To: design team
Subject: autonomous pallet forklift, kick-off

Warehouse operators want to stop sending people back and forth with pallet trucks. They ask for a driverless low-lift truck that picks a pallet off the floor, carries it across the hall and sets it down. They run the trucks themselves and pay for every repair. Their mechanics must be able to grease it, level it and trace electrical faults with hand tools, without stripping it.

What it must do:
- Carry 2,000 kg, centred 600 mm from the load's near face and up to 100 mm to one side.
- Enter 800 × 1,200 mm pallets from the short side: two openings, 100 high and 227 wide, either side of a 145 mm block.
- Raise the pallet at least 90 mm off the floor within 5 s.
- Travel at 1.5 m/s laden, body leading. Forks first may be slower.
- Stop from full speed within 1 m, laden or empty, without tipping, even if the supply fails.
- Be at most 800 mm wide, 1,900 long and 2,250 high, and turn within a radius of 1,600 mm.
- Weigh at most 600 kg, for goods lifts and mezzanines.
- Find its way without wires or marks in the floor, with loads up to 1,700 mm tall, pallet included, on board.
- Work in dry halls at 5 to 40 °C, on floors uneven by up to 5 mm.
- Last an eight-hour shift, recharging by itself in idle minutes.
- Share aisles with people: ISO 3691-4, with a stop control in reach on every side.

We plan 300 a year. It is a mid-priced product: cost matters, but standstill costs the buyer more. Our shop machines, cuts, bends, welds and paints. Suppliers nearby offer castings, forgings, extrusions, plastics and rubber moulding, gears, springs, heat treatment, plating and circuit boards.

**Design reasoning**

**1. What the load does to the wheels**

I estimate the truck at 540 kg. The load wheels stand 1,150 mm behind the drive axle with the forks down and 1,098 with them up. The load's centre is 878 behind the axle.
- Payload on the drive wheel: 19.6 kN × (1,150 − 878) / 1,150 = 4.6 kN lowered, 3.9 raised. Own weight adds about 3.4 kN, so the tyre carries 7.3 to 8.0 kN laden.
- Load wheels, raised: 19.6 × 878 / 1,098 + 0.8 = 16.5 kN on four.

**2. One steered wheel, with its motor standing on it**

Two driven wheels fixed in the frame and steered by speed difference would need swivelling wheels in the forks. An 80 mm load wheel under an 85 mm fork top leaves no height for a swivel head. So one 230 × 75 polyurethane wheel drives and steers, ±95°. Its motor stands upright on the steering axis, which keeps the body short.
- Traction: at 2% rolling resistance, 2,540 kg × 9.81 × 0.02 × 0.115 m = 57 N m. A 1.5 kW motor through 24:1 gives 100 rated and 250 peak.
- Steering on the spot: 0.7 × 8.0 kN × 75 mm / 4 = 105 N m. A 400 W servo gives 1.27 N m × 35 × 5 × 0.85 = 189 N m. A crossed roller ring carries the unit. A second encoder reads the ring gear, and two rigid stops protect the cables.

**3. Rigid drive wheel, sprung casters**

The usual choice is to spring the drive wheel. Sprung to its empty 3.4 kN, it would pass about 2 kN at a friction of 0.6, under half of what the brake asks. So the drive plate is bolted rigidly to the frame and the tyre takes its share of the payload. Two casters, 500 apart, ride on springs: 12 mm × 48 N/mm = 580 N each, with 13 mm of travel up and 6 down. A 5 mm bump, 2 mm of tyre wear, a lean of 5 × 250 / 385 from the load wheels and, I guess, 1.5 for the squash of the laden drive tyre add up to 11.7, so 6 mm up would fall 5.7 short. The oil tank ends high enough to clear the right caster's screw. Three 2 mm shims per caster follow the tyre's wear.

**4. A brake that suits 540 kg and 2,540 kg**

With its centre of gravity estimated 159 behind the axle and 416 up, the empty truck tips at 9.81 × 159 / 416 = 3.7 m/s². One 22 N m brake would exceed that, so it has two stages.
- Empty: 8 N m × 24 / 0.115 m = 1.7 kN. Over 540 kg plus some 110 for the spinning rotor, that is 2.6 m/s², or about 2.8 with the friction of tyres and gears. The other 14 N m follow after 0.7 s, when the truck stands.
- Laden: a pressure switch in the lift circuit drops both stages at once: 4.6 kN, 1.7 m/s². The gearbox sees 22 × 24 = 528 of its 600 N m.

**5. One upright ram lifts heel and tip together**

Payload and fork frame need 2,165 kg × 9.81 = 21.2 kN. A cylinder in each fork would have to make the 34 kN found below. At 13 MPa that takes a 58 mm bore, in a fork 55 deep. An electric screw would need its own holding brake and would take the floor's shocks in its thread. I use one 56 mm cylinder behind the bulkhead: 27 kN at 11 MPa, 32 at the relief valve. At 4.4 l/min it rises 30 mm/s.

Two upper links and a lever keep the back plate upright. The lever's cranks push a rod in each fork, which swings the wheel arm down. A torque tube joins both sides, so the forks rise alike.
- The wheel arm's ratio is 140 / 34 = 4.12 at every height, so each rod carries 16.5 / 2 × 4.12 = 34 kN. With the load 100 off centre the load wheels, 385 apart, take the whole tilting moment: (16.5 / 2 + 19.6 × 100 / 385) × 4.12 = 55 kN, before friction.
- Rods are 30 mm 42CrMo4. Opposite threads level the fork tip by 3 mm a quarter turn.
- Wheel arms are 42CrMo4 investment castings, 600 a year. Cheeks, bridge and horns come in one piece, with no weld where the rod's force turns the corner.
- Pins are 20 mm in greased bushes 25 long: 55 kN / (20 × 25) = 110 MPa in the rods' eyes, against the 120 allowed. The lever lugs' bushes take some 4 kN more lengthwise and 14 upright: √(59² + 14²) = 61 kN, or 121 MPa, which is just over.
- The crank plates leave 1.25 mm beside each lever lug, too little for a fillet. Its foot is bevelled, welded through and ground flush.

**6. Forks that slip into the pallet**

Each fork is a 6 mm S355 channel, 175 wide, with two 15 × 45 ribs at the heel. At 560 over both it clears the pallet's blocks by 20 outside and 32 inside. A bent flat bar closes the tip flush, so a pallet standing askew slides on. Four posts brace the heel and stop the load.

**7. A frame of flat plate**

Deck 25 thick, bulkhead 15 and walls 12, all S355, are welded into a box. At 300 a year laser-cut plate needs no tooling; a cast frame would need large patterns. Only the two seats under the drive plate are milled after welding.

**8. Seeing over the load, and seeing feet**

A 1,700 mm load, lifted 105, reaches 1,805. The navigation scanner looks out above 1,970, on an arch. A single middle post behind the bulkhead would be struck by the fork frame's 500 mm cap, which rises to 860. The arch's feet stand outside it.

Two safety scanners look through slots at the skirt's corners and a third through the nose guard. Stop buttons sit on the console, at the hood's rear and in both flanks.

**9. Power, and leads that must move**

A 48 V, 60 Ah lithium iron phosphate battery weighs 40 kg. Lead of that energy weighs roughly 90 and charges slowly. Two side contacts take 60 A, so ten minutes return 10 Ah. Motor leads loop over the steering axis. The fork leads cross the lift in loops, and those of the tip sensors run on in steel conduit. Arch leads run inside its legs. The pressure hose bends at R100.

**Making**
- Frame, forks, lever, arch: laser-cut plate, sawn bar and tube, welded, reamed in line where pins go, and powder coated. The walls have 32 mm holes for the reamer.
- Skirt, cover, battery shelf: laser and press brake.
- Hood and console: vacuum-formed ABS, as 300 a year does not repay injection moulds. This asks for 3° of draft.
- Pins, rods, cylinder: turned; pins and sliding faces are ground.
- Ring gear and pinion: hobbed and hardened.
- Bought: gearbox, motors, drive wheel, casters, slewing ring, power pack, battery, drives, sensors and controls.

**Assembly**
1. Fit pivot blocks, casters, charge contacts and cylinder to the frame.
2. Build the forks with wheel arms, rods, lever and links; pin them to the frame.
3. Lower the finished drive unit onto its dowels.
4. Add scanners, power pack, shelf, battery, electronics plate and tray.
5. Bolt on the arch, lift guard, skirt and hood. The front cover goes on last and comes off first.

**Service**
- Thirteen grease nipples are reached through holes in walls, skirt and forks; two lie behind rubber plugs.
- Six screws free the front cover, and the electronics face the mechanic.

**Check against the brief**
- 2,000 kg, centred: not shown yet, and to be tested. Fork welds are estimated at 100 to 150 MPa. The lever shaft bends at some 360, and about double that at the edges of its grease holes, too near the yield of 750 to leave room for fatigue. The wheel arms' pivot pins see 35 kN / 2 × (16 / 2 + 3.5 + 20 / 2) = 376 N m, or 479 MPa. The pins in the rods' eyes see 34 kN / 2 × 15 = 255 N m, or 325 MPa, also about doubled at their grease holes. All need the 25 mm proposed below, and then a fatigue test.
- 2,000 kg, 100 off centre: missed. The lever lugs' bushes see 121 MPa of the 120 allowed, before friction, and will wear first. The lever shaft fares worse: 61 kN / 2 × (15 / 2 + 1.25 + 25 / 4) = 458 N m puts 582 MPa on its 20 mm, and the edge of a grease hole roughly doubles that, past the 750 at which 42CrMo4 yields. So do the pins in the rods' eyes: 55 kN / 2 × 15 = 413 N m, or 525 MPa before doubling. The wheel arms' pivot pins exceed it even without a grease hole: 57 kN / 2 × 21.5 = 613 N m, or 780 MPa. Wider lugs would spare the bushes but bend the shaft more. Pins of 25 mm would bring the bushes to 98 MPa and the bending to 298, or 400 in the wheel arms. How their larger eyes and horns fit into a fork 55 deep has still to be worked out.
- Pallet entry: met in size, 85 high in 100 and 175 wide in 227. But the forks must arrive within 20 mm sideways, and no sensor in the model measures where the openings are. Whether the navigation scanner suffices, or a camera must face the pallet, is to be worked out.
- Lift: met, 105 mm off the floor; the full 120 takes 4.0 s laden.
- 1.5 m/s: met on a new tyre, body leading: 3,000 / 60 / 24 × π × 0.23 m = 1.5 m/s. Worn by 6 mm it makes 1.43, a miss, so motor and controller must be cleared for 3,160 rpm. Forks first it is held to 0.3 m/s, as no safety scanner covers the forks' path. Someone could be pinned there, so sharing aisles is missed forks first: a fourth scanner, on the arch, must watch the floor behind empty forks. Its field must shorten to the face of the pallet being picked, or it would stop the truck there. Still to be worked out are its height and tilt, so that it sees a foot close behind the tips, and a safe signal for the pallet's place. A load hides that floor; with one on board the truck may back only into places closed to people.
- Stop within 1 m: about 0.7 m laden and 0.5 empty by calculation, to be tested. Laden it needs a floor friction near 0.45, so an oily floor lengthens it.
- Size: met, 700 × 1,705 × 2,010, and 12 longer at mid-lift.
- Turning radius: met, 1,428 with the forks down.
- Mass: 540 kg estimated, to be weighed.
- Navigation over the load: met, 165 mm clear. The scanner uses no wires or marks in the floor; whether it sees enough to steer by at that height must be tried in the operators' halls.
- Uneven floor: not shown yet, and to be tested. Each caster can rise 13 mm, and 5 + 2 + 5 × 250 / 385 + 1.5 = 11.7 are needed, of which the 1.5 is a guess. The tyre's squash must be measured: past 2.7 mm the casters need more travel. With so much travel the truck leans further before a caster catches it, so sideways tipping must be tested too. The wheel-arm pivots hang 11 mm off the floor, so sills need care.
- Temperature: to be tested.
- Eight-hour shift: to be tested; it depends on charging stops. Laden travel takes 57 N m / 0.115 m × 1.5 m/s = 0.74 kW at the wheel, so 2.9 kWh last under four hours. The operators must say how many idle minutes a shift has.
- ISO 3691-4: to be assessed. Stop controls: met at the front and both flanks; missed at the rear with a load on board, as it stands in front of the rear button. A safety-rated radio stop, carried by the people who work there, must cover that side, at the cost of a receiver in each truck. Such a link halts the truck when it drops out, so its range, and who carries a transmitter, must first be settled with the operators.
- Hand-tool service: met for greasing, levelling and electrics.
- Cost: not costed.
- The slewing ring's bolt circles must be confirmed with its supplier.

The model that follows doesn't have the thicker pins, the fourth scanner or the radio stop yet. All three hold up its release: the scanner and the radio stop protect people, and the pins carry a load the brief asks for.

design.py (build123d, millimetres) builds the pieces and their assembly, and ends with product, the parts list, where each made piece names the folder of its shop programs. Its other words: bodies: what moves as one, the first standing still; joins: how the copies of a body hold; joints: a tree, each at 0 in the pose drawn; stops: copies that meet at the end of a range; loops: pins that close a linkage; couples: gears, screws, belts and cables; rolls: how it runs on the floor; springs: their two ends; cables: drawn only; order: each copy with the way it comes from, and how far; show: about six seconds of the product at work; along: threaded on before the wire is fixed; carries: the load of its use; yearly: how many are made in a year; spec: the ratings, loads, sizes and flows of such a product; drives: what moves each axis; tools: tool points with their payload; unit: two parts of one bought reducer or screw. Part 1 of 5:

FILE: design.py
"""Driverless low-lift pallet truck for 2,000 kg.

x runs across the truck, y from the steering axis toward the fork tips, z up from the floor.
"""
import math
from functools import cache

from build123d import *


def sin(degrees):
    return math.sin(math.radians(degrees))


def cos(degrees):
    return math.cos(math.radians(degrees))


def tan(degrees):
    return math.tan(math.radians(degrees))


def polar(radius, degrees):
    return radius * cos(degrees), radius * sin(degrees)


def circle_of(diameter, count, start=0.0):
    return [polar(diameter / 2, start + 360 * k / count) for k in range(count)]


def corners(u, v):
    return [(a * u, b * v) for a in (-1, 1) for b in (-1, 1)]


# ---------------------------------------------------------------- sizes: skin
SIDES = (-1, 1)
HALF_WIDTH, NOSE, NOSE_FLAT, FACET = 350, -230, 188, 20
CLEARANCE = 30
SKIRT_T, SKIRT_TOP, SKIRT_BEND = 6, 228, 24
SKIRT_NOTCH_TOP, SKIRT_NOTCH_FLOOR, SKIRT_NOTCH_Z = 276, 188, 151
SLOT_Z, SLOT_HIGH, SLOT_START = 98, 26, 81
SLOT_END = 100  # the scanners look back along the flanks
SKIRT_SCREWS = [(y, z) for y in (-60, 125) for z in (62, 190)]
GUARD_HALF, GUARD_T, GUARD_EAVE, GUARD_TOP = 47, 3, 113, 127
GUARD_FRONT, GUARD_SLOT_DEEP, GUARD_WEB = -277, 18, 6
GUARD_SLOT_Z, GUARD_SLOT_HIGH = 80, 12
DISPLAY_X, DISPLAY_Z, DISPLAY_SIZE = -13, 45, (44, 14)
COVER_INSET, COVER_HALF, COVER_T, COVER_BEND = 8, 331.5, 2, 40
COVER_FOOT, COVER_TOP, COVER_END, COVER_GAP = SKIRT_TOP + 1, 903.5, -95, 1.5
COVER_RESTS, COVER_REST_T = (20, 110), 6
COVER_SCREWS = [(-115, z) for z in (260, 520, 780)]
COVER_NOTCH_Z, COVER_NOTCH = 815, (15.5, 30)
CAMERA_WIDE, CAMERA_HIGH, CAMERA_DEEP, CAMERA_Z, CAMERA_PITCH = 116, 42, 13, 841, 90
SHELL_WALL, DRAFT, ROOF_SLOPE, SHELL_HOLE = 3.7, 3, 9.5, 6.6
HOOD_RIM, HOOD_RIDGE, HOOD_ROUND = COVER_TOP + 1, 1001, 35
HOOD_OPENING = [(199, 0), (221.5, 75, 100), (226.5, 363.5, 26)]
HOOD_SCREW_X, HOOD_SCREW_Y = 260, (-75, 70)
REAR_STOP_Z, FLANK_STOP_AT, STOP_HEAD, STOP_PROUD = 930, (15, 780), 24, 5
CUP_D, CUP_WALL, CUP_FOOT, CUP_SCREW = 76, 3, 10, 50
CONSOLE_HALF, CONSOLE_CHIN, CONSOLE_TAPER, CONSOLE_LONG = 226, 197, 72, 363
CONSOLE_RIM, CONSOLE_TILT, CONSOLE_EDGE = (-217, 812), 27, 12
APRON, BROW_R, BROW_Z = -234, 100, 885
PANEL_WIDE, PANEL_SUNK, PANEL_LEAN = 300, 12, 32
BUTTON_PITCH, BUTTON_ROW, BUTTON_HOLE = 73, 22, 22.5  # IEC 60947-5-1 holes
SCREEN_Y, SCREEN_SIZE, SCREEN_CUT, SCREEN_STUDS = -92, (176, 106), (146, 86), (80, 45)
CONSOLE_SCREW_X, CONSOLE_SCREW_Y = 150, (-105, 30)

# ---------------------------------------------------------------- sizes: arch
ARCH_HALF, ARCH_KNEE, ARCH_TOP, ARCH_TOP_HALF, CROSSBAR_Z = 312, 1660, 1915, 175, 1415
TUBE_WIDE, TUBE_WALL, TUBE_CORNER = 30, 2, 4
TUBE_DEEP, ARCH_FOOT_Z, FOOT_SIZE, FOOT_T, FOOT_SCREWS = 50, 832, (68, 124), 6, (25, 45)
ARCH_LEAN = math.degrees(math.atan2(ARCH_HALF - ARCH_TOP_HALF, ARCH_TOP - ARCH_KNEE))
LEG_X = ARCH_HALF - TUBE_WIDE / 2
KNEE_Z = ARCH_KNEE - TUBE_WIDE / 2 * tan(ARCH_LEAN / 2)
RIDGE_Z = ARCH_TOP - TUBE_WIDE / 2
RAFTER_LONG = (RIDGE_Z - KNEE_Z) / cos(ARCH_LEAN)
RIDGE_HALF = LEG_X - RAFTER_LONG * sin(ARCH_LEAN)
LEG_START = ARCH_FOOT_Z - FOOT_SIZE[1] / 2 + 6
HEAD_LONG, HEAD_HIGH = 88, 60
HEAD_DEEP, HEAD_WALL, HEAD_CAP_T = 100, 5, 3
HEAD_Z = ARCH_TOP + HEAD_WALL - HEAD_HIGH / 2
SEAT_SIZE, SEAT_T, SEAT_GAP, SEAT_SCREWS = (94, 86), 5, 5, [(-36, -34), (36, -34), (36, 34)]
SEAT_Z = ARCH_TOP + HEAD_WALL + SEAT_GAP
LASER_BASE, LASER_HEAD, LASER_WAIST, LASER_HIGH, LASER_SCREWS = 72, 52, 40, 80, circle_of(50, 3, 90)
BEACON_D, BEACON_BASE, BEACON_HIGH = 82, 42, 120
BEACON_SCREWS, BEACON_STEM, WIRE_HOLE, RIDGE_HOLE = circle_of(61, 2, 90), 14, 20, 22  # the bushes in these holes pass an M12 plug

# ---------------------------------------------------------------- sizes: drive frame
WALL_X, WALL_T, WALL_FRONT, WALL_REAR, WALL_TOP = 332, 12, -145, 225, 950
DECK_Z, DECK_T, WELL_R = 107, 25, 131
DECK_TOP = DECK_Z + DECK_T
BULKHEAD_Y, BULKHEAD_T, BULKHEAD_FOOT = 132, 15, 95
BULKHEAD_REAR = BULKHEAD_Y + BULKHEAD_T
ARCH_Y = BULKHEAD_REAR + FOOT_T + TUBE_DEEP / 2
SHELF_Z, SHELF_T, TRAY_Z, TRAY_T, BRACKET_T = 677, 8, 898, 6, 5
LEDGE_SIZE, LEDGE_T, LEDGE_LONG, LEDGE_Y, LEDGE_PITCH, LEDGE_SCREW = 50, 8, 200, 15, 150, 28
LEDGE_SCREWS = [(s * (WALL_X - LEDGE_SCREW), LEDGE_Y + k * LEDGE_PITCH / 2) for s in SIDES for k in SIDES]
CASTER_X, CASTER_Y, CASTER_TRAIL, CASTER_D, CASTER_WIDE, CASTER_HIGH, CASTER_HEAD = 250, -34, 28, 80, 35, 101, 16
SCAN_Y, SCAN_Z, SCAN_SIZE, SCAN_BODY, SCAN_HEAD, SCAN_PLUG_Z, SCAN_PLUG_LONG = NOSE - 2, CLEARANCE + 1, 80, 40, 64, 20, 12
SCAN_SCREWS = [(x, SCAN_SIZE / 2, SCAN_PLUG_Z + z) for x, z in corners(22, 10)]
SCAN_PLATE_T, SCAN_PLATE_SIZE = 4, (64, 36)
SCAN_PLATE_SCREWS = [(s * 18, SCAN_SIZE / 2 + 24, DECK_Z - SCAN_PLATE_T - SCAN_Z) for s in SIDES]
SAFETY_AT, SAFETY_SIZE, SAFETY_HIGH, SAFETY_BEAM, SAFETY_SCREWS, SAFETY_BAY, SAFETY_ROOF = (302, -131), 80, 95, 79, corners(18, 20), (257, -86), 200
SAFETY_Z, SAFETY_WEB, SAFETY_FOOT_SCREWS = SLOT_Z + SAFETY_BEAM, -52, [(-73, s * 18) for s in SIDES]
CHARGE_Y, CHARGE_Z, PAD_SIZE, PAD_PITCH, PAD_SCREWS, CHARGE_SCREWS = 30, 300, (90, 25), 45, 60, (68, 38)
CHARGE_SIZE, CHARGE_T, WASHER_T, SLEEVE_D, SLEEVE_LONG, LUG_T, LUG_LONG = (160, 100), 10, 1.6, 18, 20, 3, 30
DOCK_Z, DOCK_SIZE, DOCK_LENS, DOCK_PITCH = 375, (48, 16, 26), 8, 32
ISOLATOR_AT, ISOLATOR_CUP, ISOLATOR_SCREW = (-40, 560), 56, 42
LIMIT_X, DECK_WIRE, SPEAKER_AT, SPEAKER_SCREW = -235, (-60, -195), (-135, -160), 40
FEED_X, FEED_Z, HOSE_SLOT, HOSE_SLOT_SIZE, HOSE_BEND, NIPPLE_LONG = (-300, -272, 300), 225, (254, 378), (60, 40), 100, 63  # EN 853 1SN hose

# ---------------------------------------------------------------- sizes: drive and steering
WHEEL_D, WHEEL_WIDE, TREAD, WHEEL_BOLTS = 230, 75, 20, circle_of(80, 5, 90)
AXLE_Z = WHEEL_D / 2
HELICAL_RATIO, BEVEL_RATIO, LAY_X, SERVO_RATIO = 3.2, 7.5, 63, 35
MODULE, RING_TEETH, PINION_TEETH, BACKLASH, GEAR_FACE = 2.5, 100, 20, 0.15, 22
GEAR_Z, NECK_D, KING_BOLTS = 280, 90, circle_of(112, 12, 15)  # inner ring of the RU148
SLEW_Z, SLEW_D, SLEW_HIGH, SLEW_SPLIT, SLEW_BOLTS = 304, 210, 25, 147.5, circle_of(187, 12, 20)  # crossed roller ring RU148
PLATE_T, PLATE_RECESS, PLATE_BORE, SLEW_SUNK, REDUCER_THREAD = 20, 3, 162, (14, 8.6), 12
SLEW_SEAT, PLATE_Z = SLEW_D + 0.15, SLEW_Z + SLEW_HIGH - PLATE_RECESS
PLATE_TOP = PLATE_Z + PLATE_T
FLANGE_Z = SLEW_Z + SLEW_HIGH
FLANGE_D, FLANGE_HUB, FLANGE_HIGH, FLANGE_T, FLANGE_SUNK = 180, 133, 41, 20, (15, 15)
MOTOR_Z, MOTOR_BOLTS, MOTOR_LONG, BRAKE_LONG, ENCODER_LONG = FLANGE_Z + FLANGE_HIGH, circle_of(160, 4, 45), 150, 40, 28
STEER_RANGE, STEER_ANGLE = 95, 41 * 360 / RING_TEETH
STEER_AT = polar(MODULE * (RING_TEETH + PINION_TEETH) / 2, STEER_ANGLE)
PINION_TURN = STEER_ANGLE + 180 / PINION_TEETH
PINION_Z, PINION_FACE, PINION_HIGH, PINION_HUB, SHAFT_D = GEAR_Z - 1, GEAR_FACE + 2, 44, 38, 20
KEY_WIDE, KEY_SUNK, KEYWAY, MOTOR_KEY, PINION_KEY = 6, 3.5, 12.8, 20, 32  # DIN 6885
MOTOR_KEY_Z, PINION_KEY_Z = 324, 302
REDUCER_PILOT, REDUCER_BOLTS, REDUCER_LONG, SERVO_LONG = 60, circle_of(100, 4, 45), 84, 100
DOG_D, DOG_HOLE, DOG_LONG, DOG_DEEP, STOP_R, STOP_D, STOP_HIGH = 12, 11.97, 50, 22, 112, 20, 22
STOPS = [polar(STOP_R, s * (STEER_RANGE + 11)) for s in SIDES]
SENSOR_ANGLE, SENSOR_FLANGE, SENSOR_HIGH, SENSOR_SCREW = 9 * 360 / RING_TEETH, 6, 56, 37
SENSOR_AT = polar(MODULE * (RING_TEETH + PINION_TEETH) / 2, SENSOR_ANGLE)
PLATE_SIZE, BEARER_X, BEARER_T, BEARER_FOOT, BEARER_ARCH = (372, 248), 168, 20, (-112, -5), (195, 255)
BEARER_SCREWS, BEARER_THREAD, BEARER_DOWEL, BEARER_SEAT_END, BEARER_RELIEF = (-90, -35, 20), 24, -62, 40, 3
# The drive wheel is rigid in the frame and takes the load; each caster is sprung with 580 N, and meets a stop when the truck leans
CASTER_RISE, CASTER_DROOP, CASTER_SHIMS, CASTER_SHIM, CASTER_FLATS = 13, 6, 3, 2, 60
PLUNGER_D, PLUNGER_LONG, PLUNGER_BORE, PLUNGER_FLOOR, PLUNGER_BUSH = 60, 57, 46, 8, (65, 50)
PLUNGER_Z = CASTER_HIGH + CASTER_SHIMS * CASTER_SHIM
HOUSING_D, HOUSING_Z, HOUSING_FLANGE, HOUSING_T, HOUSING_SCREWS = 76, 121, 108, 10, circle_of(94, 4, 45)  # a risen caster clears it even without shims
HOUSING_ROOF = PLUNGER_Z + PLUNGER_LONG + CASTER_RISE
SPRING_D, SPRING_WIRE, SPRING_COILS, SPRING_FREE, SPRING_Z = 44, 6, 5, 74, PLUNGER_Z + PLUNGER_FLOOR
SPRING_LONG = HOUSING_ROOF - SPRING_Z
DROOP_D, DROOP_TOP = 20, HOUSING_ROOF + HOUSING_T + CASTER_DROOP

# ---------------------------------------------------------------- sizes: forks and lift
HEEL, FORK_LONG, FORK_WIDE, FORK_DEEP, FORK_TOP, OVER_FORKS = 228, 1150, 175, 55, 85, 560  # enters an EN 13698 pallet
POST_DEEP, POST_NECK, POST_SLIM, RAIL_SIZE, RAIL_T, RAIL_TOP = 50, 610, 24, (600, 60), 6, 1022
LOAD_FACE = HEEL + POST_DEEP
FORK_T, FORK_BEND, TIP_LONG, TIP_STRAIGHT, TIP_HALF, TIP_INSET, TIP_BAR, WINDOW_HALF = 6, 14, 208, 35, 38, 3, 50, 43
FORK_X, FORK_END = (OVER_FORKS - FORK_WIDE) / 2, LOAD_FACE + FORK_LONG
CHANNEL_END = FORK_END - TIP_LONG
STROKE, WHEELBASE = 120, 1150
BACK_T, BACK_TOP, CAP_Z, CAP_T, CAP_SIZE = 15, 750, 725, 15, (500, 60)
BACK_Y = HEEL - BACK_T
HATCH_SIZE, HATCH_T, HATCH_SCREWS, HATCH_X, HATCH_OPENING = (280, 124), 2, corners(120, 51), 92, (86, 80)
PORT_HATCH_X, PORT_HATCH_SIZE, PORT_HATCH_SCREWS, PORT_OPENING = 65, (82, 160), [(0, s * 70) for s in SIDES], (66, 116)
PIN_D, PIN_PLAY, BUSH_D, TONGUE, CHEEK = 20, 0.05, 23, 25, 15  # ISO 3547 bushes
SIDE_GAP, TONGUE_LEAD = 1.25, 1  # room for rolled plate, welding and powder
LUG_ROOT = 2  # root face of an ISO 9692-1 double bevel
LUG_BEVEL = (TONGUE - LUG_ROOT) / 2
PIN_HEAD, PIN_TAIL, GREASE_THREAD, GREASE_WAY, GREASE_HOLE = 4, 4.6, 8, 4, 2.5
GUN_HOLE, FORK_GUN_HOLE, TOOL_HOLE = 12, 10, 32
CHEEK_X = (TONGUE + CHEEK) / 2 + SIDE_GAP
CLEVIS = 2 * CHEEK_X + CHEEK
CLIP_GROOVE, CLIP_WIDE, CLIP_T, CLIP_PLAY = 19, 1.3, 1.2, 3  # DIN 471 groove for a 20 mm shaft
LEVER_AT, LEVER_REACH, CRANK, CRANK_LEAN = (181, 96), 140, 37, 24
BLOCK_AT = (LEVER_AT[0] - LEVER_REACH, LEVER_AT[1] + STROKE / 2)
CRANK_AT = (LEVER_AT[0] - CRANK * sin(CRANK_LEAN), LEVER_AT[1] - CRANK * cos(CRANK_LEAN))
BLOCK_BOLTS, BLOCK_DOWELS, LINK_X, LINK_RISE = 26, 13, 250, 404
LINK_FRONT, LINK_REAR = (BLOCK_AT[0], BLOCK_AT[1] + LINK_RISE), (LEVER_AT[0], LEVER_AT[1] + LINK_RISE)
TORQUE_TUBE, TORQUE_WALL, STAY_D, STAY_BAR = 42.4, 5, 16, 24
ROLLER_D, ROLLER_WIDE, ROLLER_HUB, TANDEM, TANDEM_T, SHIM_T = 80, 80, 65, 52, 10, 2
TANDEM_SWING, AXLE_PLAY, HUB_BORE = (-6, 64), 0.01, 40
BEARING_D, BEARING_WIDE = 47, 14  # 6204
TANDEM_X = ROLLER_WIDE / 2 + SHIM_T + TANDEM_T / 2
ARM_LONG, ARM_CRANK, ARM_Z, ARM_BOSS, ARM_HALF, ARM_CHEEK, DOUBLER_T = 140, 34, 29, 18, 68, 15, 10
ARM_NOSE, HORN_R, BRIDGE_Y, BRIDGE_TOP, BRIDGE_ROUND = 4, 17, (19, 44), 31, 13
BRIDGE_FILLET, CHEEK_FILLET, HORN_FILLET = 4, 6, 2.5
ARM_TILT = math.degrees(math.asin((ROLLER_D / 2 - ARM_Z) / ARM_LONG))
ARM_AT = (WHEELBASE - ARM_LONG * cos(ARM_TILT), ARM_Z)
HORN_AT = (ARM_AT[0] - ARM_CRANK * sin(ARM_TILT), ARM_Z + ARM_CRANK * cos(ARM_TILT))
ARM_DROP = math.degrees(math.asin(STROKE / ARM_LONG - sin(ARM_TILT)))
HORN_RAISED = (ARM_AT[0] + ARM_CRANK * sin(ARM_DROP), ARM_Z + ARM_CRANK * cos(ARM_DROP))
PEG_D, PEG_LONG, PEG_SEAT = 8, 20, 10
PEG_AT = tuple(Vector(ARM_LONG, 0) + polar((ARM_BOSS + PEG_D / 2) / cos((TANDEM_SWING[1] - TANDEM_SWING[0]) / 2), 90 + sum(TANDEM_SWING) / 2 - ARM_TILT))[:2]
ROD_SPAN = math.dist(CRANK_AT, HORN_AT)
ROD_TILT = math.degrees(math.atan2(HORN_AT[1] - CRANK_AT[1], HORN_AT[0] - CRANK_AT[0]))
ROD_D, ROD_THREAD, ROD_PITCH, ROD_STUD, ROD_ENGAGED, ROD_NUT = 30, 20, 1.5, 40, 24, (27, 6)
ROD_NECK, RELIEF_WIDE, RELIEF_R = ROD_THREAD - 2.3, 3, 1  # the thread's relief is rounded for the quench
EYE_LONG, EYE_R, EYE_WAIST, EYE_BARREL = 128, 16.5, 18, 28
ROD_LONG = ROD_SPAN - 2 * (EYE_LONG - ROD_ENGAGED)
ROD_FLATS, FLAT_LONG, FLAT_Z = 24, 16, ROD_LONG / 2 - ROD_STUD - 25
RIB_X, RIB_SIZE, RIB_LONG = 40, (15, 45), 710
CONDUIT_D, CONDUIT_WALL, CONDUIT_LONG, TIP_SENSOR_Z = 15, 1.5, 960, 57  # passes an M8 plug
CONDUIT_X, CONDUIT_Z = (face - FORK_T - FORK_BEND + (FORK_BEND - CONDUIT_D / 2) * cos(45) for face in (FORK_WIDE / 2, FORK_TOP))
RAM_Y, RAM_FOOT, RAM_HEAD, PORT_Z = 174, 290, 590, 328
BORE, BARREL_D, BARREL_Z, BARREL_LONG, RAM_D, RAM_PLAY, OIL_WAY = 56, 70, 342, 196, 35, 0.08, 6
SPIGOT, PISTON_LONG, GLAND_THREAD, GLAND_PITCH, GLAND_RIM, WELD_GROOVE = 15, 30, 62, 1.5, 10, 4.5
GLAND_PILOT, GLAND_SEAT, GLAND_SCREWED, BORE_CONE = 63, 3, 19, 8
WIPER_D, WIPER_HIGH, PORT_D, PORT_PITCH = 45, 7, 13.16, 1.337  # Rp1/4 port
RAM_Z = BARREL_Z + SPIGOT
GLAND_DEEP = BARREL_LONG - SPIGOT - PISTON_LONG - STROKE
SEAL_AT, SEAL_WIDE, SEAL_ROOT, BAND_AT, BAND_WIDE, BAND_ROOT = 4, 6.2, 48, 15, 9.9, 53
RAM_RIB_X = (BARREL_D + CHEEK) / 2 + SIDE_GAP
FLAP_AT, FLAP_HALF, FLAP_LONG, FLAP_T, FLAP_SWING, FLAP_ROD = (LOAD_FACE - 12, 330), 120, 255, 2, 8, 6
FLAP_FACE, FLAP_LUG_X, FLAP_LUG_T, FLAP_SPRING_Z = 9, 114.5, 6, 250
# The flap's flange passes over the switch's face, 2 mm off, 16 mm before the pallet meets the posts
FLAP_SWITCH, SWITCH_LUG_X, SWITCH_WIRE_X = (FLAP_T + 2 - FLAP_HALF, HEEL + 14, 140), -100, -55
FLAP_SPRING_D, FLAP_SPRING_WIRE, FLAP_SPRING_COILS, FLAP_SPRING_LONG, FLAP_SPRING_FREE, FLAP_POCKET = 16, 1.4, 8, 61.2, 72, 4
ROOF_HALF, ROOF_REAR, ROOF_T, ROOF_LIP, ROOF_BAY = 330, HEEL + 16, 2, 26, 250
ROOF_Z, ROOF_SCREWS = TRAY_Z + TRAY_T, [(x, BULKHEAD_REAR + 17) for x in (-225, -75, 75, 225)]
CURTAIN_T, CURTAIN_FOOT, CURTAIN_RIVETS = 3, BACK_TOP - 15, [(135 * k, ROOF_REAR, ROOF_Z - 14) for k in range(-2, 3)]
REST_LONG, REST_SIZE, REST_Y = 200, 8, BULKHEAD_REAR - 9
PACK_X, PACK_Y, PACK_Z, PACK_BOLTS, PACK_PORT_Z = 281, -40, 400, 30, 388
PRESSURE_SWITCH, PRESSURE_SWITCH_LONG = (26, -50, 20), 36

# ---------------------------------------------------------------- sizes: electrics
BATTERY_SIZE, BATTERY_Y, BATTERY_SCREWS = (420, 220, 200), 15, (225, 60)
COMPUTER_SIZE, COMPUTER_Y, COMPUTER_SCREWS = (180, 100, 44), 32, (98, 35)
PANEL_Y, PANEL_T, PANEL_HALF, PANEL_FOOT, PANEL_TOP, BAR_T, BAR_HIGH = -142, 6, 215, 142, 732, 8, 40
PANEL_FACE = PANEL_Y - PANEL_T
PANEL_SCREWS = [(x, z) for z in (157, 648) for x in (-195, 195)]
PANEL_WINDOW, WINDOW_SIZE = (-85, 487), (86, 134)
BOARD_SIZE, BOARD_T, BOARD_SCREWS, BOARD_LIFT = (160, 90), 1.6, corners(75, 40), 8
# Each unit on the electronics plate: its middle (x, z), and its screws from there
UNITS = {
    "fuse": ((-145, 600), [(-48, 0), (48, 0)]),
    "control fuse": ((-130, 638), [(-33, 0), (33, 0)]),
    "first contactor": ((-50, 600), [(0, -38), (0, 38)]),
    "second contactor": ((30, 600), [(0, -38), (0, 38)]),
    "steering fuse": ((78, 585), [(0, -33), (0, 33)]),
    "pump contactor": ((125, 600), [(0, -38), (0, 38)]),
    "traction": ((70, 470), corners(90, 55)),
    "steering": ((-170, 470), [(0, -70), (0, 70)]),
    "converter": ((140, 345), [(-62, 0), (62, 0)]),
    "terminals": ((-130, 345), [(-56, 0), (56, 0)]),
    "safety": ((-125, 240), [(-62, 0), (62, 0)]),
    "stop relay": ((5, 360), [(-37, 0), (37, 0)]),
    "brake delay": ((-20, 235), [(0, -37), (0, 37)]),
    "precharge": ((-135, 705), [(-44, 0), (44, 0)]),
    "console plug": ((10, 705), [(-69, 0), (69, 0)]),
}
UNIT_SCREWS = [(x + u, z + v) for (x, z), screws in UNITS.values() for u, v in screws]
BOARD_AT, UNIT_FOOT, UNIT_DEEP, LOWEST_LAYER, POWER_LAYER, RELAY_LAYER, SIGNAL_LAYER, RISER_LAYER = (95, 225), 4, 42, 46, 50, 53, 61, 68
CABLE_BEND, PLUG_HIGH, COUPLER_Y, COUPLER_LONG, LOOP_CLAMP_Z = 3.3, 9, 95, 55, 420
BOARD_PLUGS = {"supply": (-56, 35), "speaker": (-32, 35), "beacon": (-16, 35), "pump": (30, 35), "valve": (50, 35), "lowered": (-10, -35),
               "raised": (10, -35), "flap": (-30, -35), "docking": (30, -35)}

# ---------------------------------------------------------------- standard sizes
PITCH = {3: 0.5, 4: 0.7, 5: 0.8, 6: 1, 8: 1.25, 10: 1.5, 12: 1.75}
FREE_HOLE = {3: 3.4, 4: 4.5, 5: 5.5, 6: 6.6, 8: 9, 10: 11, 12: 13.5}
CAP_HEAD = {3: 5.5, 4: 7, 5: 8.5, 6: 10, 8: 13, 10: 16, 12: 18}
BUTTON_HEAD = {3: 5.7, 4: 7.6, 5: 9.5, 6: 10.5, 8: 14}
SUNK_HEAD, DRILL_POINT, LEAD_IN, DOWEL_FIT = 2.24, 118, 0.5, 0.02

RIGHT, LEFT, REAR, FRONT, UP, DOWN = (1, 0, 0), (-1, 0, 0), (0, 1, 0), (0, -1, 0), (0, 0, 1), (0, 0, -1)
ON_END = (Align.CENTER, Align.CENTER, Align.MIN)
CUT = Mode.SUBTRACT


# ---------------------------------------------------------------- features
def facing(at, way):
    """A place whose z points that way."""
    return Plane(at, z_dir=way).location


def block(x, y, z, mode=Mode.ADD, r=0):
    """A box between limits, with upright edges of radius r."""
    with BuildSketch(Plane.XY.offset(min(z))) as plan:
        with Locations((sum(x) / 2, sum(y) / 2)):
            size = abs(x[1] - x[0]), abs(y[1] - y[0])
            RectangleRounded(*size, r) if r else Rectangle(*size)
    extrude(plan.sketch, abs(z[1] - z[0]), dir=UP, mode=mode)


def boss(places, way, d, long, mode=Mode.ADD):
    with Locations(*[facing(at, way) for at in places]):
        Cylinder(d / 2, long, align=ON_END, mode=mode)


def hole(places, way, d, long):
    boss(places, way, d, long, CUT)


def drilled(places, way, d, deep):
    """A blind hole that ends in the drill's point."""
    hole(places, way, d, deep)
    with Locations(*[facing(Vector(at) + Vector(way) * deep, way) for at in places]):
        Cone(d / 2, 0, d / 2 / tan(DRILL_POINT / 2), align=ON_END, mode=CUT)


def tapped(places, way, d, deep, pitch=None):
    """A blind thread, drilled two pitches deeper."""
    pitch = pitch or PITCH[d]
    drilled(places, way, round(d - pitch + 0.01, 1), deep + 2 * pitch)
    hole(places, way, d, deep)


def bored(places, way, d, long):
    """A through hole that fits, with a lead-in at each end."""
    hole(places, way, d, long)
    with Locations(*[facing(Vector(at) + Vector(way) * long * (k < 0), Vector(way) * k) for at in places for k in SIDES]):
        Cone(d / 2 + LEAD_IN, d / 2, LEAD_IN, align=ON_END, mode=CUT)


def countersunk(places, way, d, long):
    """A through hole for an ISO 10642 screw."""
    hole(places, way, FREE_HOLE[d], long)
    with Locations(*[facing(at, way) for at in places]):
        Cone(SUNK_HEAD * d / 2, d / 2, (SUNK_HEAD - 1) * d / 2, align=ON_END, mode=CUT)


def outline(points, plane=Plane.XY):
    """A sketch through corners (u, v) or (u, v, radius)."""
    with BuildSketch(plane) as sketch:
        Polygon(*[p[:2] for p in points], align=None)
        for u, v, *radius in points:
            if radius and radius[0]:
                fillet(sketch.vertices().sort_by_distance((u, v, 0))[0], radius[0])
    return sketch.sketch


def both_halves(points):
    """The corners of a right half, followed by their mirror images."""
    return [*points, *[(-p[0], *p[1:]) for p in reversed(points)]]


def folded(points, t, plane=Plane.XY):
    """The section of a bent sheet: corners (u, v, inside radius) of one face, the metal to their left."""
    spots = [Vector(*p[:2]) for p in points]
    ways = [(b - a).normalized() for a, b in zip(spots, spots[1:])]
    near, far = [], []
    for p, spot, before, after in zip(points, spots, [ways[0], *ways], [*ways, ways[-1]]):
        across = spot + Vector(UP).cross(before + after) * (t / (1 + before.dot(after)))
        radii = (0, 0) if len(p) == 2 else (p[2] + t, p[2]) if before.cross(after).Z > 0 else (p[2], p[2] + t)
        near.append((spot.X, spot.Y, radii[0]))
        far.append((across.X, across.Y, radii[1]))
    return outline(near + far[::-1], plane)


def belted(circles, plane=Plane.XY):
    """A sketch wrapped round circles (u, v, radius), listed anticlockwise."""
    def spot(c, angle):
        return c[0] + c[2] * cos(angle), c[1] + c[2] * sin(angle)

    pairs = list(zip(circles, [*circles[1:], circles[0]]))
    normals = [math.degrees(math.atan2(b[1] - a[1], b[0] - a[0]) - math.acos((a[2] - b[2]) / math.dist(a[:2], b[:2]))) for a, b in pairs]
    with BuildSketch(plane) as sketch:
        with BuildLine():
            for (a, b), start, end in zip(pairs, normals, [*normals[1:], normals[0]]):
                Line(spot(a, start), spot(b, start))
                ThreePointArc(spot(b, start), spot(b, start + (end - start) % 360 / 2), spot(b, end))
        make_face()
    return sketch.sketch


def window(at, size, r, plane=Plane.XY):
    with BuildSketch(plane) as sketch:
        with Locations(at):
            RectangleRounded(*size, r)
    return sketch.sketch


def turn(points, mode=Mode.ADD):
    """Revolves corners (diameter, z) or (diameter, z, radius) about z."""
    revolve(outline([(p[0] / 2, *p[1:]) for p in points], Plane.XZ), Axis.Z, mode=mode)


def nose_line(inset, half, crease=0, corner=0):
    """The right half of the front in plan, set in from the skirt's face."""
    x, y = NOSE_FLAT - inset * tan(FACET / 2), NOSE + inset
    return [(x, y, crease), (half, y + (half - x) * tan(FACET), corner)]


def on_facet(along, inward, side=1):
    return side * (NOSE_FLAT + along * cos(FACET) - inward * sin(FACET)), NOSE + along * sin(FACET) + inward * cos(FACET)


FACET_PLANE = Plane((NOSE_FLAT, NOSE, 0), x_dir=(cos(FACET), sin(FACET), 0), z_dir=(sin(FACET), -cos(FACET), 0))
NOSE_SCANNER = Pos(0, SCAN_Y, SCAN_Z)
SAFETY_PLACES = [Pos(s * SAFETY_AT[0], SAFETY_AT[1], SAFETY_Z) * Rot(0, 0, 90 - 90 * s) for s in SIDES]
RIM = Pos(0, *CONSOLE_RIM) * Rot(CONSOLE_TILT, 0, 0)
BROW = Pos(0, APRON + BROW_R, BROW_Z)
BUTTON_FACE = BROW * Rot(90 - PANEL_LEAN, 0, 0) * Pos(0, 0, BROW_R - PANEL_SUNK)
BUTTONS = [(k * BUTTON_PITCH, row * BUTTON_ROW) for row in (1, -1) for k in (-1.5, -0.5, 0.5, 1.5)]
CAMERA_FACE = Pos(0, APRON, CAMERA_Z) * Rot(90, 0, 0)
REAR_STOP = Pos(0, BULKHEAD_REAR - (REAR_STOP_Z - HOOD_RIM) * tan(DRAFT), REAR_STOP_Z) * Rot(DRAFT - 90, 0, 0)


def on_console(x, y):
    """The place on the console's top over a point in plan."""
    z = BROW_Z + BROW_R / cos(ROOF_SLOPE) + (y - APRON - BROW_R) * tan(ROOF_SLOPE)
    return Pos(x, y, z) * Rot(ROOF_SLOPE, 0, 0)


def on_hood(x, y):
    return Pos(x, y, HOOD_RIDGE - (BULKHEAD_REAR - y) * tan(ROOF_SLOPE)) * Rot(ROOF_SLOPE, 0, 0)


HOOD_FIXINGS = [on_hood(s * HOOD_SCREW_X, y) for s in SIDES for y in HOOD_SCREW_Y]
CONSOLE_FIXINGS = [on_console(s * CONSOLE_SCREW_X, y) for s in SIDES for y in CONSOLE_SCREW_Y]


def spots(place, points):
    """Points (u, v) or (u, v, w) of a place, in the frame that the place stands in."""
    return [(place * Pos(*p)).position for p in points]


def normal(place):
    return Plane(place).z_dir


# ---------------------------------------------------------------- skin
GUN_HOLES = [LEVER_AT, CRANK_AT, BLOCK_AT]  # with the forks lowered, a grease gun reaches the lever's pins here


def skirt_notch(gap=0, plane=Plane.XY):
    """The notch in the skirt's front, less a gap all round."""
    lean = math.degrees(math.atan2((SKIRT_NOTCH_TOP - SKIRT_NOTCH_FLOOR) / 2, SKIRT_TOP - SKIRT_NOTCH_Z))
    floor, top = SKIRT_NOTCH_FLOOR / 2 - gap * tan(45 - lean / 2), SKIRT_NOTCH_TOP / 2 - gap / cos(lean)
    return outline(both_halves([(floor, SKIRT_NOTCH_Z + gap, 8 - gap), (top, SKIRT_TOP), (top, SKIRT_TOP + 5)]), plane)


def make_skirt():
    with BuildPart() as skirt:
        right = [*nose_line(0, HALF_WIDTH, SKIRT_BEND, SKIRT_BEND), (HALF_WIDTH, WALL_REAR)]
        plan = [(-p[0], *p[1:]) for p in reversed(right)] + right
        extrude(folded(plan, SKIRT_T, Plane.XY.offset(CLEARANCE)), SKIRT_TOP - CLEARANCE, dir=UP)
        front = Plane.XZ.offset(-NOSE)
        extrude(skirt_notch(0, front), SKIRT_T, dir=REAR, mode=CUT)
        extrude(window((0, SCAN_Z), (SCAN_SIZE + 6, 2 * SCAN_SIZE + 4), 4, front), SKIRT_T, dir=REAR, mode=CUT)  # passes the nose scanner
        # The scanner slots wrap round the corners
        with BuildPart(mode=Mode.PRIVATE) as slot:
            extrude(window((SLOT_START + 60, SLOT_Z), (120, SLOT_HIGH), 8, FACET_PLANE), 30, both=True)
            corner = nose_line(0, HALF_WIDTH)[1][1]
            extrude(window(((corner + SLOT_END) / 2, SLOT_Z), (SLOT_END - corner, SLOT_HIGH), 8, Plane.YZ.offset(HALF_WIDTH)), 20, both=True)
        add([slot.part, slot.part.mirror(Plane.YZ)], mode=CUT)
        for s in SIDES:
            countersunk([(s * HALF_WIDTH, y, z) for y, z in SKIRT_SCREWS], (-s, 0, 0), 8, SKIRT_T)
        across(GUN_HOLES, GUN_HOLE, 2 * HALF_WIDTH)
    return skirt.part


def make_cover_rest():
    """Welded inside the skirt: the cover slides onto it as far as the step, with its screw holes in line"""
    with BuildPart() as rest:
        step = COVER_INSET + COVER_T + 0.5
        side_plate([(SKIRT_T, COVER_FOOT - 25), (step + 6, COVER_FOOT - 15), (step + 6, COVER_FOOT + 8, 2), (step, COVER_FOOT + 8, 2), (step, COVER_FOOT), (SKIRT_T, COVER_FOOT)], COVER_REST_T)
    return rest.part


def nose_guard_blank():
    with BuildPart() as guard:
        t, shoulder = GUARD_T, GUARD_EAVE - 6
        plan = [(-GUARD_HALF, NOSE), (-GUARD_HALF, GUARD_FRONT, t), (GUARD_HALF, GUARD_FRONT, t), (GUARD_HALF, NOSE)]
        extrude(folded(plan, t, Plane.XY.offset(CLEARANCE)), GUARD_TOP - CLEARANCE, dir=UP)
        above = [(GUARD_FRONT, shoulder), (GUARD_FRONT + 3 * t, shoulder), (GUARD_FRONT + 3 * t, GUARD_EAVE + t), (NOSE, GUARD_TOP), (GUARD_FRONT, GUARD_TOP)]
        extrude(outline(above, Plane.YZ), GUARD_HALF, both=True, mode=CUT)
        roof = [(NOSE - 1, GUARD_TOP), (GUARD_FRONT, GUARD_EAVE, t), (GUARD_FRONT, shoulder)]
        extrude(folded(roof, t, Plane.YZ), GUARD_HALF - 2 * t - 0.5, both=True)
        extrude(window((DISPLAY_X, DISPLAY_Z), DISPLAY_SIZE, 2, Plane.XZ.offset(-GUARD_FRONT)), t, dir=REAR, mode=CUT)
        front, rear = GUARD_FRONT + GUARD_SLOT_DEEP - 4, NOSE - GUARD_WEB
        extrude(window(((front + rear) / 2, GUARD_SLOT_Z), (rear - front, GUARD_SLOT_HIGH), 2, Plane.YZ), GUARD_HALF, both=True, mode=CUT)
    return guard.part


def make_nose_guard():
    """Its long slot runs back through both sides, so that the scanner looks along the skirt; the short one shows the scanner's display."""
    with BuildPart() as guard:
        add(nose_guard_blank())
        extrude(window((GUARD_FRONT, GUARD_SLOT_Z), (2 * GUARD_SLOT_DEEP, GUARD_SLOT_HIGH), 2, Plane.YZ), GUARD_HALF, both=True, mode=CUT)
    return guard.part


def make_front_cover():
    with BuildPart() as cover:
        right = [*nose_line(COVER_INSET, COVER_HALF, COVER_BEND, COVER_BEND), (COVER_HALF, COVER_END)]
        plan = [(-p[0], *p[1:]) for p in reversed(right)] + right
        extrude(folded(plan, COVER_T, Plane.XY.offset(COVER_FOOT)), COVER_TOP - COVER_FOOT, dir=UP)
        # An apron fills the skirt's notch, so that the cover comes straight off forward
        face = NOSE + COVER_INSET
        extrude(skirt_notch(COVER_GAP, Plane.XZ.offset(-face)), COVER_T, dir=REAR)
        # The console dips into a notch, in which a tongue carries the camera
        with BuildPart(mode=Mode.PRIVATE) as notch:
            block((CAMERA_WIDE / 2, NOSE_FLAT - 15), (NOSE, face + 20), (COVER_NOTCH_Z, COVER_TOP))
            block((0, CAMERA_WIDE / 2), (NOSE, face + 20), (CAMERA_Z + CAMERA_HIGH / 2, COVER_TOP))
            flank = [(-30, COVER_NOTCH_Z), (COVER_NOTCH[0], COVER_NOTCH_Z, 12), (COVER_NOTCH[1], COVER_TOP), (-30, COVER_TOP)]
            extrude(outline(flank, FACET_PLANE), 30, both=True)
        add([notch.part, notch.part.mirror(Plane.YZ)], mode=CUT)
        hole([(s * CAMERA_PITCH / 2, face, CAMERA_Z) for s in SIDES], REAR, FREE_HOLE[4], COVER_T)
        hole([(0, face, CAMERA_Z)], REAR, WIRE_HOLE, COVER_T)
        for s in SIDES:
            hole([(s * COVER_HALF, y, z) for y, z in COVER_SCREWS], (-s, 0, 0), 8.7, COVER_T)  # M6 clinch nuts
    return cover.part


@cache
def hood_body(inset, below=0):
    """The hood's solid form, set in from its outside; below carries it on under the rim."""
    with BuildPart() as body:
        flare = below * tan(DRAFT) - inset / cos(DRAFT)
        r, half = COVER_BEND + COVER_T + flare, COVER_HALF + flare
        plan = both_halves([*nose_line(COVER_INSET - flare, half, r, r), (half, BULKHEAD_REAR + flare, r)])
        extrude(outline(plan, Plane.XY.offset(HOOD_RIM - below)), HOOD_RIDGE - HOOD_RIM + below + 5, dir=UP, taper=DRAFT)
        split(bisect_by=Plane(on_hood(0, 0)).offset(-inset), keep=Keep.BOTTOM)
        fillet(body.faces().sort_by(Axis.Z)[-1].edges(), HOOD_ROUND - inset)
    return body.part


def make_hood():
    with BuildPart() as hood:
        add(hood_body(0))
        add(hood_body(SHELL_WALL, 1), mode=CUT)
        extrude(outline(both_halves(HOOD_OPENING), Plane(RIM)), 160, dir=normal(RIM), mode=CUT)
        for place in HOOD_FIXINGS:
            hole([place.position], -normal(place), SHELL_HOLE, SHELL_WALL)
        hole([REAR_STOP.position], -normal(REAR_STOP), BUTTON_HOLE, SHELL_WALL)
    return hood.part


@cache
def console_body(inset, below=0):
    """The console's solid form, standing on its rim."""
    local = RIM.inverse()
    with BuildPart() as body:
        plan = both_halves([(CONSOLE_CHIN, 0, 25), (CONSOLE_HALF, CONSOLE_TAPER, 100), (CONSOLE_HALF, CONSOLE_LONG, 25)])
        with BuildSketch(Plane.XY.offset(-below)):
            add(outline(plan))
            if inset or below:
                offset(amount=below * tan(DRAFT) - inset / cos(DRAFT))
        extrude(amount=150, taper=DRAFT)
        apron = APRON + inset
        ridge = BROW_Z + (BROW_R - inset) * tan(45 - ROOF_SLOPE / 2)
        flank = [(apron, 760), (200, 760), (200, ridge + (200 - apron) * tan(ROOF_SLOPE)), (apron, ridge, BROW_R - inset)]
        extrude(outline(flank, Plane(local * Plane.YZ.location)), HALF_WIDTH, both=True, mode=Mode.INTERSECT)
        crown = Shell(body.faces().filter_by(lambda f: f.normal_at().Z > 0.3))
        fillet([e for e in crown.edges() if abs(e.center().X) > 1 or not 25 < e.center().Y < CONSOLE_LONG - 25], CONSOLE_EDGE - inset)
        # The buttons' flat is sunk into the brow
        half = PANEL_WIDE / 2 + inset * tan(22.5)
        recess = both_halves([(half, -inset, 6 + inset), (half + 30, 30 - inset)])
        extrude(outline(recess, Plane(local * BUTTON_FACE * Plane.XZ.location)), 70, both=True, mode=CUT)
    return body.part


def camera_notch(plane=Plane.XY):
    return window((0, -CAMERA_HIGH / 2), (CAMERA_WIDE + 4, 2 * CAMERA_HIGH + 4), 5, plane)


def make_console():
    local = RIM.inverse()
    with BuildPart() as console:
        add(console_body(0))
        add(console_body(SHELL_WALL, 1), mode=CUT)
        face, screen = local * BUTTON_FACE, local * on_console(0, SCREEN_Y)
        hole(spots(face, BUTTONS), -normal(face), BUTTON_HOLE, SHELL_WALL)
        extrude(window((0, 0), SCREEN_CUT, 6, Plane(screen)), SHELL_WALL + 1, both=True, mode=CUT)
        hole(spots(screen, corners(*SCREEN_STUDS)), -normal(screen), FREE_HOLE[4], SHELL_WALL)
        hole([(local * place).position for place in CONSOLE_FIXINGS], -normal(screen), SHELL_HOLE, SHELL_WALL)
        extrude(camera_notch(Plane(local * CAMERA_FACE)), 30, both=True, mode=CUT)
    return console.part


# ---------------------------------------------------------------- arch
# The arch's corners are mitred and welded, as this tube bends no tighter than R90
def mitred_tube(long, first, second):
    """Arch tube along z from 0; each end leans by its mitre, longer toward +x."""
    with BuildPart() as tube:
        with BuildSketch(Plane.XY.offset(-TUBE_WIDE)):
            RectangleRounded(TUBE_WIDE, TUBE_DEEP, TUBE_CORNER)
            RectangleRounded(TUBE_WIDE - 2 * TUBE_WALL, TUBE_DEEP - 2 * TUBE_WALL, TUBE_CORNER - TUBE_WALL, mode=CUT)
        extrude(amount=long + 2 * TUBE_WIDE)
        split(bisect_by=Plane((0, 0, 0), z_dir=(sin(first), 0, cos(first))), keep=Keep.TOP)
        split(bisect_by=Plane((0, 0, long), z_dir=(-sin(second), 0, cos(second))), keep=Keep.BOTTOM)
    return tube.part


def make_right_arch_leg():
    with BuildPart() as leg:
        add(mitred_tube(KNEE_Z - LEG_START, 0, ARCH_LEAN / 2))
        hole([(0, -TUBE_DEEP / 2, ARCH_FOOT_Z - LEG_START)], REAR, WIRE_HOLE, TUBE_WALL)
    return leg.part


def make_left_arch_leg():
    with BuildPart() as leg:
        add(make_right_arch_leg().mirror(Plane.YZ))
    return leg.part


def make_arch_rafter():
    return mitred_tube(RAFTER_LONG, ARCH_LEAN / 2, 45 - ARCH_LEAN / 2)


def make_arch_ridge():
    with BuildPart() as ridge:
        add(mitred_tube(2 * RIDGE_HALF, 45 - ARCH_LEAN / 2, 45 - ARCH_LEAN / 2))
        hole([(TUBE_WIDE / 2, 0, RIDGE_HALF)], LEFT, RIDGE_HOLE, TUBE_WIDE)
    return ridge.part


def make_crossbar():
    with BuildPart() as bar:
        add(mitred_tube(2 * LEG_X - TUBE_WIDE, 0, 0))
        hole([(-TUBE_WIDE / 2, 0, 40)], RIGHT, 4, TUBE_WALL)  # vent
    return bar.part


def make_arch_foot():
    with BuildPart() as foot:
        extrude(window((0, 0), FOOT_SIZE, 6, Plane.XZ), FOOT_T, dir=REAR)
        hole([(x, 0, z) for x, z in corners(*FOOT_SCREWS)], REAR, FREE_HOLE[8], FOOT_T)
        hole([(0, 0, 0)], REAR, WIRE_HOLE, FOOT_T)
    return foot.part


def make_arch_head():
    with BuildPart() as head:
        with BuildSketch(Plane.YZ):
            RectangleRounded(HEAD_DEEP, HEAD_HIGH, 2 * HEAD_WALL)
            RectangleRounded(HEAD_DEEP - 2 * HEAD_WALL, HEAD_HIGH - 2 * HEAD_WALL, HEAD_WALL, mode=CUT)
        extrude(amount=HEAD_LONG / 2, both=True)
        hole([(0, 0, HEAD_HIGH / 2)], DOWN, RIDGE_HOLE, HEAD_WALL)
        hole([(0, 0, -HEAD_HIGH / 2)], UP, RIDGE_HOLE + 4, HEAD_WALL)
        hole([(x, y, -HEAD_HIGH / 2) for x, y in BEACON_SCREWS], UP, FREE_HOLE[4], HEAD_WALL)
        hole([(x, y, HEAD_HIGH / 2) for x, y in BEACON_SCREWS], DOWN, 9, HEAD_WALL)  # the beacon's screws go in here
        hole([(x, y, HEAD_HIGH / 2) for x, y in SEAT_SCREWS], DOWN, 5, HEAD_WALL)
    return head.part


def make_head_cap():
    with BuildPart() as cap:
        extrude(window((0, 0), (HEAD_DEEP, HEAD_HIGH), 2 * HEAD_WALL, Plane.YZ), HEAD_CAP_T / 2, both=True)
        extrude(window((0, RIDGE_Z - HEAD_Z), (TUBE_DEEP + 1, TUBE_WIDE + 1), TUBE_CORNER, Plane.YZ), HEAD_CAP_T, both=True, mode=CUT)
    return cap.part


def make_scanner_seat():
    """Stands on three screws: each sets its corner by 2 mm either way, and a nut under the seat locks it."""
    with BuildPart() as seat:
        extrude(window((0, 0), SEAT_SIZE, 8), SEAT_T)
        hole([(0, 0, 0)], UP, RIDGE_HOLE, SEAT_T)
        hole(SEAT_SCREWS, UP, FREE_HOLE[5], SEAT_T)
        countersunk(LASER_SCREWS, UP, 4, SEAT_T)
    return seat.part


# ---------------------------------------------------------------- drive frame
def side_plate(points, t):
    """A plate across x, about x = 0, from corners (y, z)."""
    extrude(outline(points, Plane.YZ), t / 2, both=True)


def across(points, d, wide):
    """Through holes along x at (y, z)."""
    hole([(-wide / 2, y, z) for y, z in points], RIGHT, d, wide)


def pin_holes(points, d, wide):
    bored([(-wide / 2, y, z) for y, z in points], RIGHT, d, wide)


def led_in(blank, axis):
    """A tongue: its outline is chamfered on both faces, to find its fork."""
    with BuildPart() as tongue:
        add(blank)
        faces = tongue.faces().sort_by(axis)
        chamfer([edge for face in (faces[0], faces[-1]) for edge in face.outer_wire().edges()], TONGUE_LEAD)
    return tongue.part


SPEAKER_BOLTS = [(SPEAKER_AT[0] + s * SPEAKER_SCREW, SPEAKER_AT[1], DECK_Z) for s in SIDES]

def make_deck():
    with BuildPart() as deck:
        high, bay = (DECK_Z, DECK_TOP), SCAN_HEAD / 2 + 5
        right = [(bay, SCAN_Y + bay, 4), (bay, NOSE + COVER_INSET), *nose_line(COVER_INSET, SAFETY_BAY[0]), (*SAFETY_BAY, 4), (WALL_X, SAFETY_BAY[1]), (WALL_X, BULKHEAD_Y)]
        extrude(outline(both_halves(right), Plane.XY.offset(DECK_Z)), DECK_T, dir=UP)
        hole([(0, 0, DECK_Z)], UP, 2 * WELL_R, DECK_T)
        block((-WELL_R, WELL_R), (0, BULKHEAD_Y), high, CUT)
        for s in SIDES:
            x, wide = s * FORK_X, TONGUE / 2 + DECK_T
            block((x - wide, x + wide), (BLOCK_AT[0] + 40, BULKHEAD_Y), high, CUT)
            for k in SIDES:
                block((x + k * TONGUE / 2, x + k * wide), (BLOCK_AT[0] - 8, BULKHEAD_Y + 10), high, CUT, 4)
            hole([(x, BLOCK_AT[0] + k * BLOCK_BOLTS, DECK_Z) for k in SIDES], UP, FREE_HOLE[10], DECK_T)
            bored([(x, BLOCK_AT[0] + k * BLOCK_DOWELS, DECK_Z) for k in SIDES], UP, 6 + DOWEL_FIT, DECK_T)
            hole([(s * CASTER_X, CASTER_Y, DECK_Z)], UP, HOUSING_D + 0.5, DECK_T)
            hole(spots(Pos(s * CASTER_X, CASTER_Y, DECK_Z), HOUSING_SCREWS), UP, 8, DECK_T)
        screws = spots(NOSE_SCANNER, SCAN_PLATE_SCREWS) + [p for place in SAFETY_PLACES for p in spots(place, SAFETY_FOOT_SCREWS)]
        hole([(p.X, p.Y, DECK_Z) for p in screws], UP, 6, DECK_T)
        hole([(*DECK_WIRE, DECK_Z)], UP, WIRE_HOLE, DECK_T)
        tapped(SPEAKER_BOLTS, UP, 4, 10)
    return deck.part


# After welding, a long drill and a piloted line reamer reach the frame lugs and the ram ribs through these. Plugs close them
TOOL_HOLES = [LINK_FRONT, (RAM_Y, RAM_FOOT)]


def side_wall(s):
    """Its front is notched for the safety scanner, whose beam goes back through the slot."""
    step, end, low, high = SAFETY_BAY[1], SLOT_END - 15, SLOT_Z - SLOT_HIGH / 2, SLOT_Z + SLOT_HIGH / 2
    with BuildPart() as wall:
        side_plate([(WALL_FRONT, SAFETY_ROOF, 6), (step, SAFETY_ROOF, 6), (step, high, 4), (end, high, 8), (end, low, 8), (step, low, 4), (step, CLEARANCE + 10, 10),
                    (WALL_REAR, CLEARANCE + 10, 10), (WALL_REAR, WALL_TOP, 25), (WALL_FRONT, WALL_TOP - 35, 25)], WALL_T)
        across(SKIRT_SCREWS, 8, WALL_T)
        across([*GUN_HOLES, LINK_REAR], GUN_HOLE, WALL_T)
        across(TOOL_HOLES, TOOL_HOLE, WALL_T)
        across([FLANK_STOP_AT], CUP_D + 1, WALL_T)
        cup_screws = [(FLANK_STOP_AT[0], FLANK_STOP_AT[1] + k * CUP_SCREW) for k in SIDES]
        countersunk([(s * WALL_T / 2, y, z) for y, z in COVER_SCREWS + cup_screws], (-s, 0, 0), 6, WALL_T)
    return wall.part


def make_left_wall():
    with BuildPart() as wall:
        add(side_wall(-1))
        across([(RAM_Y, RAM_HEAD)], GUN_HOLE, WALL_T)
        size = PAD_SIZE[0] + 12, PAD_SIZE[1] + PAD_PITCH + 12
        extrude(window((CHARGE_Y, CHARGE_Z), size, 6, Plane.YZ), WALL_T, both=True, mode=CUT)
        across([(CHARGE_Y + y, CHARGE_Z + z) for y, z in corners(*CHARGE_SCREWS)], 6, WALL_T)
        across([(CHARGE_Y, DOCK_Z)], DOCK_LENS + 1, WALL_T)
        countersunk([(-WALL_T / 2, CHARGE_Y + s * DOCK_PITCH / 2, DOCK_Z) for s in SIDES], RIGHT, 4, WALL_T)
        across([ISOLATOR_AT], ISOLATOR_CUP + 1, WALL_T)
        countersunk([(-WALL_T / 2, ISOLATOR_AT[0], ISOLATOR_AT[1] + s * ISOLATOR_SCREW) for s in SIDES], RIGHT, 6, WALL_T)
    return wall.part


def make_right_wall():
    with BuildPart() as wall:
        add(side_wall(1))
        countersunk([(WALL_T / 2, PACK_Y + s * PACK_BOLTS, PACK_Z) for s in SIDES], LEFT, 10, WALL_T)
    return wall.part


LIMITS = [(LIMIT_X, CAP_Z + CAP_T / 2 + rise) for rise in (0, STROKE)]
FOOT_BOLTS = [(s * LEG_X + x, ARCH_FOOT_Z + z) for s in SIDES for x, z in corners(*FOOT_SCREWS)]


def make_bulkhead():
    def through(points, d):
        hole([(x, BULKHEAD_Y, z) for x, z in points], REAR, d, BULKHEAD_T)

    with BuildPart() as bulkhead:
        face = Plane.XZ.offset(-BULKHEAD_Y)
        block((-WALL_X, WALL_X), (BULKHEAD_Y, BULKHEAD_REAR), (BULKHEAD_FOOT, TRAY_Z))
        for s in SIDES:
            extrude(window((s * FORK_X, BULKHEAD_FOOT), (CLEVIS + 9, 282), 6, face), BULKHEAD_T, dir=REAR, mode=CUT)
            extrude(window((s * LINK_X, LINK_FRONT[1]), (TONGUE + 2 * SIDE_GAP + 2, 152), 4, face), BULKHEAD_T, dir=REAR, mode=CUT)
            through([(s * LEG_X, ARCH_FOOT_Z)], WIRE_HOLE)
        low, high = RAM_FOOT - 30, BARREL_Z + BARREL_LONG + GLAND_RIM + 8
        extrude(window((0, (low + high) / 2), (BORE, high - low), 8, face), BULKHEAD_T, dir=REAR, mode=CUT)  # the cylinder leans into it
        extrude(window(HOSE_SLOT, HOSE_SLOT_SIZE, 15, face), BULKHEAD_T, dir=REAR, mode=CUT)
        through([(x, FEED_Z) for x in FEED_X], 16)
        through(FOOT_BOLTS, 8)
        through(LIMITS, 18)
    return bulkhead.part


def drive_bearer_blank(stock=0):
    """Stands on the deck and arches over the lever to the bulkhead. Its raised seat is milled after welding, and ends where the spindle still clears the bulkhead."""
    with BuildPart() as blank:
        (front, rear), top, low = BEARER_FOOT, PLATE_Z + stock, PLATE_Z - BEARER_RELIEF
        side_plate([(front, DECK_TOP), (rear, DECK_TOP), (rear, BEARER_ARCH[0], 20), (BULKHEAD_Y, BEARER_ARCH[1]), (BULKHEAD_Y, low),
                    (BEARER_SEAT_END, low, BEARER_RELIEF - 1), (BEARER_SEAT_END, top), (front, top)], BEARER_T)
    return blank.part


def make_drive_bearer():
    with BuildPart() as bearer:
        add(drive_bearer_blank())
        tapped([(0, y, PLATE_Z) for y in BEARER_SCREWS], DOWN, 10, BEARER_THREAD)
        drilled([(0, BEARER_DOWEL, PLATE_Z)], DOWN, 8 - DOWEL_FIT, 16)
    return bearer.part


def make_ram_rib():
    with BuildPart() as rib:
        back = RAM_Y + 26
        side_plate([(BULKHEAD_REAR, RAM_FOOT - 45), (back, RAM_FOOT - 28, 15), (back, PORT_Z + 32, 40), (BULKHEAD_REAR + 16, 535, 6), (BULKHEAD_REAR, 535)], CHEEK)
        pin_holes([(RAM_Y, RAM_FOOT)], PIN_D, CHEEK)
        across([(RAM_Y, PORT_Z)], 27, CHEEK)
    return rib.part


def clevis_lug(reach, base):
    """A lug about its pin, with its foot at y = reach."""
    tip = -math.copysign(22, reach)
    with BuildPart() as lug:
        side_plate([(reach, -base), (reach, base), (tip, 17, 18), (tip, -17, 18)], CHEEK)
        pin_holes([(0, 0)], PIN_D, CHEEK)
    return lug.part


def make_frame_lug():
    return clevis_lug(BULKHEAD_Y - LINK_FRONT[0], 70)


def make_ledge():
    with BuildPart() as ledge:
        angle = [(0, 0), (LEDGE_SIZE, 0), (LEDGE_SIZE, LEDGE_T), (LEDGE_T, LEDGE_T), (LEDGE_T, LEDGE_SIZE), (0, LEDGE_SIZE)]
        extrude(outline(angle, Plane.XZ), LEDGE_LONG / 2, both=True)
        hole([(LEDGE_SCREW, s * LEDGE_PITCH / 2, 0) for s in SIDES], UP, 8, LEDGE_T)
    return ledge.part


def make_panel_bar():
    with BuildPart() as bar:
        block((-PANEL_HALF, PANEL_HALF), (PANEL_Y, PANEL_Y + BAR_T), (DECK_TOP, DECK_TOP + BAR_HIGH))
        hole([(x, PANEL_Y, z) for x, z in PANEL_SCREWS[:2]], REAR, 6, BAR_T)
    return bar.part
